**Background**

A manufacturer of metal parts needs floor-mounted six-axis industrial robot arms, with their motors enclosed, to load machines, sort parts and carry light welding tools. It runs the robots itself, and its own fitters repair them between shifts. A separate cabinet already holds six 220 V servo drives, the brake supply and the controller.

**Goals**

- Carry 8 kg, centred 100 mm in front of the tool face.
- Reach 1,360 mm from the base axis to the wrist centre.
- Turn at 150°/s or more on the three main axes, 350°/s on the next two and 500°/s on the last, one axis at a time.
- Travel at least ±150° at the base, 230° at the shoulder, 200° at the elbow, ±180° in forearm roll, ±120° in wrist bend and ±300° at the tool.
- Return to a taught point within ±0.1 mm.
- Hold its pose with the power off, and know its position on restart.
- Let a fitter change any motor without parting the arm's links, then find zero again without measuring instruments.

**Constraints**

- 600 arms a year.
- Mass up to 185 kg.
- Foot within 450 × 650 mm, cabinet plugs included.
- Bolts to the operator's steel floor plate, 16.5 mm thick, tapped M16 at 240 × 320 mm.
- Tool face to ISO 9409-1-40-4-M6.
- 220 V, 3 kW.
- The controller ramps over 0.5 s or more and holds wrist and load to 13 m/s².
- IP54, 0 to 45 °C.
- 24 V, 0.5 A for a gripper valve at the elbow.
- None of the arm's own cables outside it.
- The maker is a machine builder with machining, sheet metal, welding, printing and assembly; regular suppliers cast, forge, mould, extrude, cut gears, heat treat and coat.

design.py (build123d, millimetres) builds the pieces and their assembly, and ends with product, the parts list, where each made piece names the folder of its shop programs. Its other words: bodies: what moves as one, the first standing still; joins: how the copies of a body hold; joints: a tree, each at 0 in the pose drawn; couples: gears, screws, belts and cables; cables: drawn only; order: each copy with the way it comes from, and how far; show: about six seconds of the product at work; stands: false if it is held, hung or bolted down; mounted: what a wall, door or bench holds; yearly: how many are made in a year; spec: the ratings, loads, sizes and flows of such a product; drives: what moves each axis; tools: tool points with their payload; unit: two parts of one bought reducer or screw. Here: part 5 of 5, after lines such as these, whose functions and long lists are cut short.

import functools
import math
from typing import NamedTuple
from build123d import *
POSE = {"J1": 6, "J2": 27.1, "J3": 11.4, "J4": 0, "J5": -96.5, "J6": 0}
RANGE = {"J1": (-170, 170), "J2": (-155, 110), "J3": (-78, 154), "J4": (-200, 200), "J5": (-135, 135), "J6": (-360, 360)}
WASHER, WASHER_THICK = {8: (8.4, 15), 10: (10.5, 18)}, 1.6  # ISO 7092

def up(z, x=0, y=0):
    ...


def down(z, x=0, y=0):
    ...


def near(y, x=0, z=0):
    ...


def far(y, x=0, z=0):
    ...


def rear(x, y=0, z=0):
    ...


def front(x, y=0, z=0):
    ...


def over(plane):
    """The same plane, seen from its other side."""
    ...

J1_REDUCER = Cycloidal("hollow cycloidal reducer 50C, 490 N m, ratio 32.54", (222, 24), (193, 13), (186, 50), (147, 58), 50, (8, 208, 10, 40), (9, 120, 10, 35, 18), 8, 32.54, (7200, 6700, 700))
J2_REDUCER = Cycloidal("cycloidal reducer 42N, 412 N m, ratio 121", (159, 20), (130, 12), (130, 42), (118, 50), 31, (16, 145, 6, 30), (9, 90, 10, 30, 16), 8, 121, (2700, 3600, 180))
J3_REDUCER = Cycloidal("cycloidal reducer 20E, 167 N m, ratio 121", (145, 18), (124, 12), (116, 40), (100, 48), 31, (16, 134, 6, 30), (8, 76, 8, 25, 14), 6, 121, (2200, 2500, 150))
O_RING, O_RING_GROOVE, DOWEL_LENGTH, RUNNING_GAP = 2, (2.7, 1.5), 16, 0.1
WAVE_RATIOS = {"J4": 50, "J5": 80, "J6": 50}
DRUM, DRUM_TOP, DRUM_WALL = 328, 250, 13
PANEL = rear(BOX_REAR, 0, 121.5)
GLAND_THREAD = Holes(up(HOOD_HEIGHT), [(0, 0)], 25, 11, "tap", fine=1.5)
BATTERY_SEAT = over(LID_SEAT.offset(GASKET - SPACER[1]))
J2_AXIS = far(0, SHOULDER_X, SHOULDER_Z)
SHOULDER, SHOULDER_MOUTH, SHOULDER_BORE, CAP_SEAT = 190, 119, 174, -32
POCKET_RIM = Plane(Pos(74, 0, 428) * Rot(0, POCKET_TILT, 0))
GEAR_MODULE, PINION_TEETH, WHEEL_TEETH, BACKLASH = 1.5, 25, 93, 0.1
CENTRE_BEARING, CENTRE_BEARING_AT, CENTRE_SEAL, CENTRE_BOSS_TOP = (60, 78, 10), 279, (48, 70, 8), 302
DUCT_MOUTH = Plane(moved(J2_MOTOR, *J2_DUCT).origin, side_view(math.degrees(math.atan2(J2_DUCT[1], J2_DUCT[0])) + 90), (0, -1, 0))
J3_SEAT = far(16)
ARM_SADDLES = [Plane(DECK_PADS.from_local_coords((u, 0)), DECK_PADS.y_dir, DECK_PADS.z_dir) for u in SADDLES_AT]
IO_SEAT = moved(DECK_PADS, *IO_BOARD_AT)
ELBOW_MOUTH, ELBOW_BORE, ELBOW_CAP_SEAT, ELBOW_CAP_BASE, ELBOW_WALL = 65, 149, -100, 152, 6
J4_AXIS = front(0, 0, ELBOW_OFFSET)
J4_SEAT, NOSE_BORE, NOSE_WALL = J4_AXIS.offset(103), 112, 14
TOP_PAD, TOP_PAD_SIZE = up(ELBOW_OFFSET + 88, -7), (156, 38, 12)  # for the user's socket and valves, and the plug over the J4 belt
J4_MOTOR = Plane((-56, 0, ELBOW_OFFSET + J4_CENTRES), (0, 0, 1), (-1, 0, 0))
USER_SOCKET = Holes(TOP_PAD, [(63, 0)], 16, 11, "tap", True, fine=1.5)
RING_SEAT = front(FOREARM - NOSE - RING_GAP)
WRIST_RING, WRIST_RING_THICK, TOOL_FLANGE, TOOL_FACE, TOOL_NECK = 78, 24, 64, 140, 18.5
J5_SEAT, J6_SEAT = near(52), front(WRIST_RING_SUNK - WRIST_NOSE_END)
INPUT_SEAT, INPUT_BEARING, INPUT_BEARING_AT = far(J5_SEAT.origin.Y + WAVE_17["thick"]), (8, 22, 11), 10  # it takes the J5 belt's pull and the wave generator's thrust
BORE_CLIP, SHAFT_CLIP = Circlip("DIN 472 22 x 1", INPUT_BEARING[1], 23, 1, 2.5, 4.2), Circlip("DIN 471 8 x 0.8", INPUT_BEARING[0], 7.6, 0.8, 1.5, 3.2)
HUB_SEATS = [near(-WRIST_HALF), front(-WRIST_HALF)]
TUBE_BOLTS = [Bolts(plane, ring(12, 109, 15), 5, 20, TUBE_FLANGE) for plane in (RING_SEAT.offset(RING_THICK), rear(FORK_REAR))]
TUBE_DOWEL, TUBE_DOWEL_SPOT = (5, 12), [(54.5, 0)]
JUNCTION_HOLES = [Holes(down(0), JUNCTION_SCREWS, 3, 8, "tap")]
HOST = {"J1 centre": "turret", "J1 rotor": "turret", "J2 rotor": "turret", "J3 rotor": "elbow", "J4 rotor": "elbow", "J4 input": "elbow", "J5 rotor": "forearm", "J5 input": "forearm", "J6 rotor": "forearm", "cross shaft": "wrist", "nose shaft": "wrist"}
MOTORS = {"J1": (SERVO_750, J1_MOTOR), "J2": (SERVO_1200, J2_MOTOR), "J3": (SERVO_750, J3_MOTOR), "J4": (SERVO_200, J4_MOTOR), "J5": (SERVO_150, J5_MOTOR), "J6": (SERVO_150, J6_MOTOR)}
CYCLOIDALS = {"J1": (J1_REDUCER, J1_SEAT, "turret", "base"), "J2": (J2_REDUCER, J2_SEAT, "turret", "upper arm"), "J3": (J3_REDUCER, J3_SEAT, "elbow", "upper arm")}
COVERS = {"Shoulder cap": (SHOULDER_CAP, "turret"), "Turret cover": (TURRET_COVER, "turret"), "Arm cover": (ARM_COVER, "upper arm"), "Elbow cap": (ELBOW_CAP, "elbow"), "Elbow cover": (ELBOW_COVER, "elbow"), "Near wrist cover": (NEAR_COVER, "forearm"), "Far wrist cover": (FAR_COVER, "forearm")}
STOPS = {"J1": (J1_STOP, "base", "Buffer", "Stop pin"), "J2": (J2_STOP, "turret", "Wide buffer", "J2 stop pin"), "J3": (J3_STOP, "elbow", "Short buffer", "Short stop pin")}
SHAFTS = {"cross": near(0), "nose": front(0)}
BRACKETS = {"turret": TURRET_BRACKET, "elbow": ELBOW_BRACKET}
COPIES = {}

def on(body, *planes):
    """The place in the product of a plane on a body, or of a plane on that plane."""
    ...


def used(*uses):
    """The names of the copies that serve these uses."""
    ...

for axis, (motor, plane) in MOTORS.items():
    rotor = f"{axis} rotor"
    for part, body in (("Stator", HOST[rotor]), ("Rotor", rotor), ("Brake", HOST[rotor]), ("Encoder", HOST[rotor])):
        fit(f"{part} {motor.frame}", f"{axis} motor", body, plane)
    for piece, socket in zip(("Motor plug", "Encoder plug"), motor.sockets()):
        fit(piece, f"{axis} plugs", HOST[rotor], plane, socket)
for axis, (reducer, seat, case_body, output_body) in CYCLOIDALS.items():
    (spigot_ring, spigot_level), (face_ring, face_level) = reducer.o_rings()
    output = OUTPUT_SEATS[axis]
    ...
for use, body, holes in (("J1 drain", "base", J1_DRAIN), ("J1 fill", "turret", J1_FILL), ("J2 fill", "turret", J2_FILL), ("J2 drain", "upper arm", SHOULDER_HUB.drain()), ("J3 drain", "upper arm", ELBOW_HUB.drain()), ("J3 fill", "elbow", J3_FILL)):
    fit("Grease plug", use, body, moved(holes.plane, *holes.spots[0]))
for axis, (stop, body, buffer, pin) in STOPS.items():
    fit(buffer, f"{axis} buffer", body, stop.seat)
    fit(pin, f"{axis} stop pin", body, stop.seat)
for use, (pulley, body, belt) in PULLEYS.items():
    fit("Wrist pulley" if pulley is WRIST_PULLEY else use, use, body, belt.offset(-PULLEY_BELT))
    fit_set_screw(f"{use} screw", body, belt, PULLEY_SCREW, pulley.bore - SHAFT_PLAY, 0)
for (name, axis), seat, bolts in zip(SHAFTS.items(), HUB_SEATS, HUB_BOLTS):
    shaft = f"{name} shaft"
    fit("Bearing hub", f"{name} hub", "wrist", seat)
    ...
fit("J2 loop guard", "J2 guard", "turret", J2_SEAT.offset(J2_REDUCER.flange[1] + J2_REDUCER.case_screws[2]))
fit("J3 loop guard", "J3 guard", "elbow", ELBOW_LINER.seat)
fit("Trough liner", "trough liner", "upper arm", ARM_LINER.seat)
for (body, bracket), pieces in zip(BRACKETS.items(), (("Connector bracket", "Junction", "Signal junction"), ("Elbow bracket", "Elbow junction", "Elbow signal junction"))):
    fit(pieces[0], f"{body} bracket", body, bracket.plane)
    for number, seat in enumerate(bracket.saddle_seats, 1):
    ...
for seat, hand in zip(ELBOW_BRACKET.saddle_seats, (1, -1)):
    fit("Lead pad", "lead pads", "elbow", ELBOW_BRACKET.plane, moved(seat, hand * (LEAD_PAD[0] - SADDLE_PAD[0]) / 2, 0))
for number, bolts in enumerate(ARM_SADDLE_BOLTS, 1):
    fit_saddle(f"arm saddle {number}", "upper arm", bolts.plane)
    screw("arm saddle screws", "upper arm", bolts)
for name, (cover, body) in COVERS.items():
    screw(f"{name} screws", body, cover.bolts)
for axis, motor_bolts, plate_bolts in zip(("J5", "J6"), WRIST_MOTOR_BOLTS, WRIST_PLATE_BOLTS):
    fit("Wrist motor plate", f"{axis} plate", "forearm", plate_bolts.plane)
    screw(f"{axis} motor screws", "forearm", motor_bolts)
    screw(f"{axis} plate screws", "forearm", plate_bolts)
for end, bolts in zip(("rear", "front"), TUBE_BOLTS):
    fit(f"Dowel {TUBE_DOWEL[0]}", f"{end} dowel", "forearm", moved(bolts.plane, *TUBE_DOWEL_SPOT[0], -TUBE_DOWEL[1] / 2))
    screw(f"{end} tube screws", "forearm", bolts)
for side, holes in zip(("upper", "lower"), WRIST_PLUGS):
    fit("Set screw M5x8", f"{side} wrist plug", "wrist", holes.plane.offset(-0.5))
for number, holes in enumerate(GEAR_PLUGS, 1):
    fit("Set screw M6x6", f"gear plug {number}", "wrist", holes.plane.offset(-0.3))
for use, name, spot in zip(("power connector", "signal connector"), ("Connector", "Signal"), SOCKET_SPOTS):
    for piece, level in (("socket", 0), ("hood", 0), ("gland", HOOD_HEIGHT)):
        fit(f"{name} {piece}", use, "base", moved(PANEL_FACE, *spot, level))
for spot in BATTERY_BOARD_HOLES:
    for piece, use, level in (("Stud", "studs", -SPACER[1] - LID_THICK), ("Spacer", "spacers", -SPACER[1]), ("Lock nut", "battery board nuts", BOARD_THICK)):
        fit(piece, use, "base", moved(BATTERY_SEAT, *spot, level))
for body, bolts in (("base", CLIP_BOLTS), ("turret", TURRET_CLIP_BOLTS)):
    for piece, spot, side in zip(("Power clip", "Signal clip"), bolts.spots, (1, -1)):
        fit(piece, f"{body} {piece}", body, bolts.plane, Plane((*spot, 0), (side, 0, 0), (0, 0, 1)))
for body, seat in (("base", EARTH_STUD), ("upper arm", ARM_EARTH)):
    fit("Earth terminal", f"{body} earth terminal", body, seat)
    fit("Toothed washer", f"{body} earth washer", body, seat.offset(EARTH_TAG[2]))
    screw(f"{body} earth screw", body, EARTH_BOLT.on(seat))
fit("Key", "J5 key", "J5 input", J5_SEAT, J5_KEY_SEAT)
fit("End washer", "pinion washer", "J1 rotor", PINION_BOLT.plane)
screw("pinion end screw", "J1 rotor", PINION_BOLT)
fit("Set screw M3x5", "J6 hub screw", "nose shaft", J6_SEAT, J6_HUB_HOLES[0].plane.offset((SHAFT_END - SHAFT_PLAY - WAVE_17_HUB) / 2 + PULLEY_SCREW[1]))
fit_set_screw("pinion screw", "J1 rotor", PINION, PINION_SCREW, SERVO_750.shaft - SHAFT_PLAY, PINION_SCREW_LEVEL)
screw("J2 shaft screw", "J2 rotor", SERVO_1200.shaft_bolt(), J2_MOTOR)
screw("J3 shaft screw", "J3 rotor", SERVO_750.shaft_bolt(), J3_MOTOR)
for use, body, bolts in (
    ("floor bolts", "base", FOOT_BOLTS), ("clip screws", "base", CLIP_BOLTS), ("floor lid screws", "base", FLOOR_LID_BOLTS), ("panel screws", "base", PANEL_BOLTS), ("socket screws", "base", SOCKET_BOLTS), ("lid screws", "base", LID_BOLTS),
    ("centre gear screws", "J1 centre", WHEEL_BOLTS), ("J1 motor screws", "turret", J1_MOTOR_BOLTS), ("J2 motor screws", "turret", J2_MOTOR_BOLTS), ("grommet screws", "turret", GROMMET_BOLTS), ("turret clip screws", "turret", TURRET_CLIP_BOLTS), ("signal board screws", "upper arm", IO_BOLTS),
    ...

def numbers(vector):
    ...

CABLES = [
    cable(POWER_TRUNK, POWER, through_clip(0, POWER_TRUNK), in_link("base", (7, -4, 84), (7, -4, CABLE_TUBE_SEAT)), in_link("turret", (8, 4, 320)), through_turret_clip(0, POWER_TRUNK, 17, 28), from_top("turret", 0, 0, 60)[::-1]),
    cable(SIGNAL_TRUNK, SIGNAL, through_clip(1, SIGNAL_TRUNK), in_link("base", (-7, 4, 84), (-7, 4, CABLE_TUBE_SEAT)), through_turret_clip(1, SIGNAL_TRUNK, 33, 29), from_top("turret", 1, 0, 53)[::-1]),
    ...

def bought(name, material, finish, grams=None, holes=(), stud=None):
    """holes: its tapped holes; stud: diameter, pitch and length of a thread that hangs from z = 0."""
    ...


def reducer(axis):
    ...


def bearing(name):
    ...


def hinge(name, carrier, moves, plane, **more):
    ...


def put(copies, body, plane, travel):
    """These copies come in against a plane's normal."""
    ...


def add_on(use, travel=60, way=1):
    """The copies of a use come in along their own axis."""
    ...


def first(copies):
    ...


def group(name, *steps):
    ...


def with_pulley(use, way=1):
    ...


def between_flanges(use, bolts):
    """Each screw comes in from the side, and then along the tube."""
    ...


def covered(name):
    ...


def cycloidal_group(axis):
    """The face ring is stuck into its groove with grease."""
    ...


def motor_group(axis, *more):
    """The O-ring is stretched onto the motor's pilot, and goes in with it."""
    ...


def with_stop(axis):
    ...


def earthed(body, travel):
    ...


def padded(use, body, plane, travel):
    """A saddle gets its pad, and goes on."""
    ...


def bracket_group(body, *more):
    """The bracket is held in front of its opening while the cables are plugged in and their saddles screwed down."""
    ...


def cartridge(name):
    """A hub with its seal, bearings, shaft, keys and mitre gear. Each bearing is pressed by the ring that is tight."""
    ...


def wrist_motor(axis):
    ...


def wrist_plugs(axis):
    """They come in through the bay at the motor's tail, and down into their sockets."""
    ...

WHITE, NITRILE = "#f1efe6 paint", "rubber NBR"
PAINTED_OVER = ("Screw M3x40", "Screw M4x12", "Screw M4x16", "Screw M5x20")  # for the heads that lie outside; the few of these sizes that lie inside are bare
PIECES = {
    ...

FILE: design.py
    **{f"Washer M{d}": bought(f"hardened washer ISO 7092 M{d}, 300 HV", "steel", "blackened steel") for d in WASHER},
    **{
        f"{name} {part}": bought(f"heavy connector 16B, {insert}, socket with levers and flange gasket, hood and gland", "aluminium", finish, grams, *threads)
        for name, insert in (("Connector", "40 poles and earth, 250 V 10 A, pin insert, coded A"), ("Signal", "72 poles, 50 V 5 A, screened, socket insert, coded B"))
        for part, finish, grams, *threads in (("socket", "#2e3130 paint", 260), ("hood", "#4a4d4c paint", 240, [GLAND_THREAD]), ("gland", "nickel", 70, [], (GLAND_THREAD.d, GLAND_THREAD.pitch, 8)))
    },
    **{name: {**bought(f"circlip {clip.name}", "spring steel", "blackened steel"), "flexible": True} for name, clip in (("Bore circlip", BORE_CLIP), ("Shaft circlip", SHAFT_CLIP))},
    "Earth terminal": bought("crimp ring terminal DIN 46234, 5 - 2.5", "copper", "nickel"),
    "Toothed washer": bought("toothed lock washer DIN 6798 A 5.3", "steel", "steel"),
    "Motor plug": bought("latching servo power plug, right-angled, 6 poles, 250 V 15 A", "PA6", "black plastic", 10),
    "Encoder plug": bought("latching encoder plug, right-angled, round insert, 7 poles, screened, 30 V 1 A", "PA6", "grey plastic", 10),
    **{
        name: bought(f"{kind} header for the {body}, with coded latching crimp plugs, {rating}", "PA6", finish, grams, JUNCTION_HOLES)
        for body, names in (("turret", ("Junction", "Signal junction")), ("elbow", ("Elbow junction", "Elbow signal junction")))
        for name, (kind, rating, finish, grams) in zip(names, (("power", "pitch 4.2, 600 V 9 A", "white plastic", 55), ("signal", "pitch 2.5, 50 V 3 A", "blue plastic", 30)))
    },
    "User socket": bought("panel socket M12, 4 poles, 30 V 2 A, thread M16x1.5", "brass", "nickel", 20, stud=(USER_SOCKET.d, USER_SOCKET.pitch, 10)),
    **{name: {"bought": name.replace("O-ring", "ORING")} for name in COPIES if name.startswith("O-ring")},
    **{f"Dowel {d}": {"bought": f"ISO2338 {d}x{length}"} for d, length in (TUBE_DOWEL, (J3_REDUCER.dowel, DOWEL_LENGTH), (J1_REDUCER.dowel, DOWEL_LENGTH))},
    **{name: {"bought": name.replace("Set screw", "ISO4026")} for name in COPIES if name.startswith("Set screw")},
    **{name: {"bought": name.replace("Screw", "ISO4762"), "finish": WHITE if name in PAINTED_OVER else "blackened steel"} for name in COPIES if name.startswith("Screw")},
}

SINGLES = {
    "base": ["Base", "Cable tube", "Floor gasket", "Floor lid", "Panel gasket", "Connector plate", "Lid gasket", "Battery lid", "Battery board", "J1 reducer output", "J1 seal"],
    "turret": ["Turret", "J1 reducer case", "Centre bearing outer ring", "Centre seal", "Duct grommet", "Grommet plate", "J2 reducer case", "J2 seal"],
    "J1 centre": ["J1 reducer input", "Centre gear", "Centre bearing inner ring"], "J1 rotor": ["Pinion"], "J2 rotor": ["J2 reducer input"],
    "upper arm": ["Upper arm", "J2 reducer output", "J3 reducer output", "Signal board"],
    "elbow": ["Elbow housing", "J3 reducer case", "J3 seal", "J4 motor plate", "J4 belt", "J4 reducer case", "J4 seal", "User socket", "Belt plug"],
    "J3 rotor": ["J3 reducer input"], "J4 rotor": [], "J4 input": ["J4 reducer input"],
    "forearm": ["Wrist fork", "Forearm tube", "Output ring", "Cable sleeve", "Tube gasket", "Cable comb", "J4 reducer output", "J5 belt", "J6 belt", "J5 reducer case", "J5 input housing", "Input bearing outer ring", "Bore circlip", "Wrist bearing outer ring"],
    "J5 rotor": [], "J5 input": ["J5 reducer input", "Input bearing inner ring", "Shaft circlip"], "J6 rotor": [],
    "wrist": ["Wrist body", "J5 reducer output", "Wrist bearing inner ring", "J6 reducer case", "Wrist ring", "J6 seal"],
    "cross shaft": [], "nose shaft": ["J6 reducer input"], "flange": ["Tool flange", "J6 reducer output"],
}
for name, (_, body) in COVERS.items():
    SINGLES[body] += [name, f"{name} gasket"]
BODIES = {body: [f"{name}-1" for name in names] + [f"{piece}-{number}" for piece, copies in COPIES.items() for number, copy in enumerate(copies, 1) if copy.body == body] for body, names in SINGLES.items()}

AXES = {"J1": ("base", "turret", up(DRUM_TOP)), "J2": ("turret", "upper arm", far(SHOULDER_MOUTH)), "J3": ("upper arm", "elbow", far(ELBOW_MOUTH)), "J4": ("elbow", "forearm", over(RING_SEAT)), "J5": ("forearm", "wrist", far(0)), "J6": ("wrist", "flange", over(J6_SEAT))}
SPINDLES = {"J1 centre": up(CENTRE_BEARING_AT), **{f"{axis} rotor": plane for axis, (_, plane) in MOTORS.items()}, "J4 input": J4_SEAT, "J5 input": over(J5_SEAT), "cross shaft": HUB_SEATS[0], "nose shaft": HUB_SEATS[1]}
# Rated and peak N m, and degrees a second. Torque: motor x ratio x efficiency (0.8 cycloidal, 0.7 strain wave and belt), or the reducer's limit if that is less.
RATINGS = {"J1": (230, 690, 197), "J2": (365, 1029, 175), "J3": (167, 412, 187), "J4": (35, 98, 400), "J5": (26, 56, 400), "J6": (15, 34, 600)}
# No axis ramps to full speed in less than RAMP seconds, and the controller slows any move that would throw wrist centre or load with more than THROW m/s2.
# 8 kg centred 100 mm off the flange then tilt the J4 bearing with 235 of its 258 N m at most (100 at rest), in any pose and with all axes moving, and ask 48 N m of J5 (21 at rest).
RAMP, THROW = 0.5, 13

# Every screw goes in with medium threadlocker, which also seals the threads that run through a wall; it is not drawn
# The flanges of the J5 and J6 reducers, the two bearing hubs and the wrist ring are bedded in flange sealant; it is not drawn
# A belt is put on with its motor's plate loose; a spring balance pulls the motor along its slots while the plate is screwed down
ORDER = [
    first("Base-1"), put("Cable tube-1", "base", up(0), 160), put("J1 seal-1", "base", up(0), 80), add_on("J1 drain", 60), *with_stop("J1"),
    cycloidal_group("J1"),
    group("J1 drive", first("@J1 reducer"), put("Centre gear-1", "turret", up(0), 50), add_on("centre gear screws"), put(bearing("Centre"), "turret", up(0), 30)),
    group("turret", first("Turret-1"), put("Centre seal-1", "turret", down(0), 80), put("@J1 drive", "turret", down(0), 80), add_on("J1 case screws", 80), add_on("J1 fill", 250)),
    put("@turret", "base", up(0), 160), add_on("J1 output screws", 200), *earthed("base", 200),
    add_on("base Power clip", 140), add_on("base Signal clip", 140), add_on("clip screws", 140),
    add_on("turret Power clip", 40), add_on("turret Signal clip", 40), add_on("turret clip screws", 40),
    put("Floor gasket-1", "base", down(0), 20), put("Floor lid-1", "base", down(0), 20), add_on("floor lid screws", 30), add_on("floor bolts", 560),
    motor_group("J1", put("Pinion-1", "turret", down(0), 50), add_on("pinion washer", 20), add_on("pinion end screw", 20), add_on("pinion screw"), add_on("J1 plugs", 20)),
    put("@J1 motor", "turret", up(0), 320), add_on("J1 motor screws", 280),
    cycloidal_group("J2"), put("@J2 reducer", "turret", J2_AXIS, 80), add_on("J2 case screws", 80), add_on("J2 guard", 40), add_on("J2 fill", 260),
    put("Duct grommet-1", "turret", DUCT_MOUTH, 100), put("Grommet plate-1", "turret", DUCT_MOUTH, 100),
    motor_group("J2"), put("@J2 motor", "turret", over(J2_AXIS), 300), add_on("J2 motor screws", 280), add_on("J2 shaft screw", 140), add_on("J2 plugs", 20),
    put("J2 seal-1", "turret", J2_AXIS, 40), *with_stop("J2"),
    bracket_group("turret"), put("@turret bracket", "turret", POCKET_RIM, 120), add_on("turret bracket screws"),
    group("upper arm", first("Upper arm-1"), add_on("trough liner", 50)),
    put("@upper arm", "upper arm", far(0), 150), add_on("J2 output washers", 100), add_on("J2 output screws", 100), add_on("J2 drain", 100), add_on("grommet screws", 190),
    cycloidal_group("J3"), motor_group("J3"),
    group("output ring", first("Output ring-1"), put("Cable sleeve-1", "forearm", over(RING_SEAT), 30)),
    group("J4 reducer", first(reducer("J4")), *with_pulley("J4 reducer pulley")),
    group("J4 motor", first(used("J4 motor")), put("J4 motor plate-1", "elbow", J4_MOTOR, 40), add_on("J4 motor screws", 120), *with_pulley("J4 motor pulley"), add_on("J4 plugs", 20)),
    group(
        "elbow", first("Elbow housing-1"), put("@J3 reducer", "elbow", J3_SEAT, 90), add_on("J3 case screws", 80), add_on("J3 guard", 40), add_on("J3 fill", 130),
        put("@J3 motor", "elbow", over(J3_SEAT), 160), add_on("J3 motor screws", 160), add_on("J3 shaft screw", 80), add_on("J3 plugs", 20),
        put("J3 seal-1", "elbow", J3_SEAT, 30), *with_stop("J3"),
        put("@J4 reducer", "elbow", J4_AXIS, 80), add_on("J4 case screws"), put("J4 belt-1", "elbow", rear(0), 190), put("@J4 motor", "elbow", rear(0), 190), add_on("J4 plate screws", 170),
        put("Belt plug-1", "elbow", TOP_PAD, 30), put("User socket-1", "elbow", TOP_PAD, 30),
        put("J4 seal-1", "elbow", J4_AXIS, 30), put("@output ring", "elbow", J4_AXIS, 100), add_on("J4 output screws", 40), put("Tube gasket-1", "elbow", J4_AXIS, 30), add_on("rear dowel", 20),
    ),
    put("@elbow", "elbow", near(0), 150), add_on("J3 output washers", 130), add_on("J3 output screws", 130), add_on("J3 drain", 130),
    put("Forearm tube-1", "forearm", RING_SEAT, 40), *between_flanges("rear tube screws", TUBE_BOLTS[0]),
    *cartridge("cross"), *cartridge("nose"), wrist_motor("J5"), wrist_motor("J6"),
    group("J5 input housing", first("J5 input housing-1"), put(bearing("Input"), "forearm", over(INPUT_SEAT), 25), put("Bore circlip-1", "forearm", over(INPUT_SEAT), 15)),
    group("J5 reducer", first(reducer("J5")), put("@J5 input housing", "forearm", INPUT_SEAT, 45), put("Shaft circlip-1", "forearm", INPUT_SEAT, 20), add_on("J5 key", 20), *with_pulley("J5 reducer pulley")),
    group(
        "wrist", first("Wrist fork-1"), put("Wrist body-1", "forearm", front(0), 160), put("@J5 reducer", "forearm", far(0), 60), add_on("J5 case screws", 40), add_on("J5 output screws", 120),
        put("@cross shaft", "wrist", near(0), 70), add_on("cross hub screws", 40), put("@nose shaft", "wrist", front(0), 100), add_on("nose hub screws", 70),
        put(reducer("J6"), "wrist", front(0), 60), put("Wrist ring-1", "wrist", front(0), 40), add_on("J6 case screws", 50), add_on("J6 hub screw", 60), put("J6 seal-1", "wrist", front(0), 20),
        put("Tool flange-1", "wrist", front(0), 30), add_on("J6 output screws", 50), *[add_on(use, 30) for use in ("upper wrist plug", "lower wrist plug", "gear plug 1", "gear plug 2")],
        put("@J5 motor", "forearm", far(0), 150), put("@J6 motor", "forearm", near(0), 150), wrist_plugs("J5"), wrist_plugs("J6"),
        {"put": ["J5 belt-1"], "in_place": "wound"}, add_on("J5 plate screws", 40), {"put": ["J6 belt-1"], "in_place": "wound"}, add_on("J6 plate screws", 40),
        add_on("front dowel", 20), put("Cable comb-1", "forearm", rear(0), 30),
    ),
    put("@wrist", "forearm", front(0), 40), *between_flanges("front tube screws", TUBE_BOLTS[1]),
    bracket_group("elbow", add_on("lead pads", 30)), put("@elbow bracket", "elbow", rear(0), 100), add_on("elbow bracket screws", 30),
    *[step for number, plane in enumerate(ARM_SADDLES, 1) for step in padded(f"arm saddle {number}", "upper arm", plane, 60)], add_on("arm saddle screws"),
    put("Signal board-1", "upper arm", IO_SEAT, 60), add_on("signal board screws"), *earthed("upper arm", 60),
    *[step for name in COVERS for step in covered(name)],
    put("Panel gasket-1", "base", PANEL, 20), put("Connector plate-1", "base", PANEL, 20), add_on("panel screws", 30), add_on("power connector", 40), add_on("signal connector", 40), add_on("socket screws", 140),
    group("battery", first("Battery lid-1"), add_on("studs", 20, -1), add_on("spacers", 20), put("Battery board-1", "base", BATTERY_SEAT, 20), add_on("battery board nuts", 20)),
    put("Lid gasket-1", "base", PANEL, 20), put("@battery", "base", PANEL, 40), add_on("lid screws", 30),
]

product = {
    "name": "Six-axis industrial robot arm, 8 kg, 1360 mm",
    "yearly": 600,
    "pieces": PIECES,
    "bodies": BODIES,
    "joins": [
        ["Cable tube-1", "Base-1", "press"], ["Cable sleeve-1", "Output ring-1", "press"],
        ["Centre bearing inner ring-1", "J1 reducer input-1", "press"], ["Centre bearing outer ring-1", "Turret-1", "press"],
        ["Wrist bearing inner ring-1", *used("cross hub"), "press"], ["Wrist bearing outer ring-1", "Wrist fork-1", "press"],
        ["Input bearing inner ring-1", "J5 reducer input-1", "press"], ["Input bearing outer ring-1", "J5 input housing-1", "press"],
        ["Bore circlip-1", "J5 input housing-1", "snap"], ["Shaft circlip-1", "J5 reducer input-1", "snap"],
        *[[*used(f"{axis} stop pin"), seat, "press"] for axis, seat in zip(STOPS, ("Base-1", "Turret-1", "Elbow housing-1"))],
        *[[*used(f"{axis} guard"), f"{axis} reducer case-1", "press"] for axis in ("J2", "J3")], [*used("trough liner"), "Upper arm-1", "press"],
        *[[ring_name, *used(f"{name} {part}"), "press"] for name in SHAFTS for end in ("inner", "outer") for ring_name, part in zip(used(f"{name} {end} bearing"), ("shaft", "hub"))],
        *[[f"{axis} seal-1", seat, "press"] for axis, seat in (("Centre", "Turret-1"), ("J1", "Base-1"), ("J2", "Turret-1"), ("J3", "Elbow housing-1"), ("J4", "Elbow housing-1"), ("J6", "Wrist ring-1"))],  # their rubber rims are oversize, and drawn at the bore's size
        *[[*used(f"{name} seal", f"{name} hub"), "press"] for name in SHAFTS],
        *[[plug, used(f"{axis} motor")[3], "press"] for axis in MOTORS for plug in used(f"{axis} plugs")],  # each plug also latches in its socket
        *[[*used(f"{use} dowel"), seat, "press"] for use, seat in (*[(axis, f"{axis} reducer output-1") for axis in CYCLOIDALS], ("rear", "Output ring-1"), ("front", "Wrist fork-1"))],  # m6 in H7
        *[[stud, "Battery lid-1", "press"] for stud in used("studs")],  # these and the brackets' nuts are clinched: the sheet flows into a groove
        *[[nut, *used(f"{body} bracket"), "press"] for body in BRACKETS for nut in used(f"{body} nuts")],
        *[[*used(f"{copy.use} pad", copy.use), "glue"] for copy in COPIES["Saddle"]], *[[name, *used("elbow bracket"), "glue"] for name in used("lead pads")],
    ],

    "joints": [
        *[hinge(axis, *link, range=[round(limit - POSE[axis], 1) for limit in RANGE[axis]]) for axis, link in AXES.items()],
        *[hinge(body, HOST[body], body, plane) for body, plane in SPINDLES.items()],
    ],
    "couples": [
        {"follows": "J1 centre", "drive": "J1", "ratio": -J1_REDUCER.ratio, "between": ["J1 reducer input-1", "J1 reducer output-1"], "unit": True},
        {"follows": "J1 rotor", "drive": "J1 centre", "ratio": WHEEL_TEETH / PINION_TEETH, "between": ["Pinion-1", "Centre gear-1"]},
        {"follows": "J2 rotor", "drive": "J2", "ratio": J2_REDUCER.ratio, "between": ["J2 reducer input-1", "J2 reducer output-1"], "unit": True},
        {"follows": "J3 rotor", "drive": "J3", "ratio": -J3_REDUCER.ratio, "between": ["J3 reducer input-1", "J3 reducer output-1"], "unit": True},
        {"follows": "J4 input", "drive": "J4", "ratio": WAVE_RATIOS["J4"], "between": ["J4 reducer input-1", "J4 reducer output-1"], "unit": True},
        {"follows": "J4 rotor", "drive": "J4 input", "between": used("J4 motor pulley", "J4 reducer pulley"), "belt": "J4 belt-1"},
        {"follows": "J5 input", "drive": "J5", "ratio": -WAVE_RATIOS["J5"], "between": ["J5 reducer input-1", "J5 reducer output-1"], "unit": True},
        {"follows": "J5 rotor", "drive": "J5 input", "between": used("J5 motor pulley", "J5 reducer pulley"), "belt": "J5 belt-1"},
        {"follows": "nose shaft", "drive": "J6", "ratio": WAVE_RATIOS["J6"], "between": ["J6 reducer input-1", "J6 reducer output-1"], "unit": True},
        {"follows": "cross shaft", "drive": "nose shaft", "ratio": -1, "between": used("cross gear", "nose gear")},
        {"follows": "J6 rotor", "drive": "cross shaft", "between": used("J6 motor pulley", "cross pulley"), "belt": "J6 belt-1"},  # the rotor also turns by J5's angle, which the controller adds
    ],
    "drives": [{"joint": axis, "by": used(f"{axis} motor")[:2], "rated": rated, "peak": peak, "speed": speed, "brake": True, **({"with": "J5"} if axis == "J6" else {})} for axis, (rated, peak, speed) in RATINGS.items()],
    "tools": [{"on": "Tool flange-1", "at": numbers(on("flange", front(-TOOL_FACE)).position), "payload_kg": 8}],
    # Electrics. The controller's cabinet, with its six servo drivers, contactors and stop button, is left out: the cables end at the base's two connectors.
    # Rails, all from the cabinet but the last:
    #   motor phases U, V, W and earth, 220 V, from one driver each: J1 and J3 4.2 A (12.6 peak), J2 5 A (15 peak), J4 1.9 A (5.7 peak), J5 and J6 1.5 A (4.5 peak); power connector
    #   brakes, 24 V, 2.4 A in all, from one brake output each; power connector
    #   encoders, 5 V, 0.15 A each, on a pair of their own from each driver: 0.06 V are lost on the 3.5 m to J6 and the same way back; signal connector
    #   user lines, 24 V, 0.5 A; supply and output are fused on the signal board; signal connector
    #   turn counts, 3.6 V, 0.4 mA, from the cell on the battery board, by the red lead to the signal connector
    # Ways (orange: phases, earth and brake; grey: encoder supply, battery and one RS-485 pair to the axis's driver):
    #   J1, J2: trunks through the J1 tube to the turret's junctions, then one lead of each colour to the motor's plugs
    #   J3 to J6: arm bundles, uncut and screened, round the J2 and J3 hubs to the elbow's junctions; then one lead of each colour to each motor, for J5 and J6 through the J4 sleeve
    #   user socket: four cores of the grey bundles, which branch off to the signal board and back, then a grey lead from the elbow's junction
    # Power and signal plugs don't fit each other's sockets anywhere: they differ in nose on the motors, in pitch on the junctions, and in insert and coding pins on the base.
    # On the signal board the lead from the base has a plug of four poles, and the one to the user socket a plug of five, so they can't be swapped.
    # The junctions' 9 A contacts carry 5 A at most, and the peaks for under a second. Each plug's contact sleeves are coded for its own socket.
    # Earth goes by green leads to screws of their own in the base and in the upper arm, and by a core of each orange lead to the motors' frames, which are screwed to turret, elbow and fork.
    # Each motor's thermal protector is read by its encoder.
    "cables": CABLES,
    "order": ORDER,
    "show": [
        {"move": {"J1": 60, "J2": -62, "J3": -16, "J4": 0, "J5": 46, "J6": 90}, "seconds": 1.3},
        {"move": {"J2": -82, "J3": -9, "J5": 59}, "seconds": 0.6},
        {"move": {"J2": -47, "J3": 0, "J5": 20}, "seconds": 0.8},
        {"move": {"J1": -112, "J2": -42, "J3": 10, "J4": 90, "J5": 36, "J6": -180}, "seconds": 1.7},
        {"move": {"J2": -77, "J3": 25, "J4": 0, "J5": 20, "J6": -270}, "seconds": 0.9},
        {"move": {"J1": 0, "J2": 0, "J3": 0, "J4": 0, "J5": 0, "J6": 0}, "seconds": 1.4},
    ],
    "stands": False,
    "mounted": ["Base-1", *used("floor bolts")],
    "spec": {"grams": 164000, "volts": 220, "watts": 3000, "ip": 54, "ramp_seconds": RAMP, "most_m_per_s2": THROW, "mates": [["Tool flange-1", "PCD 40"]]},
}
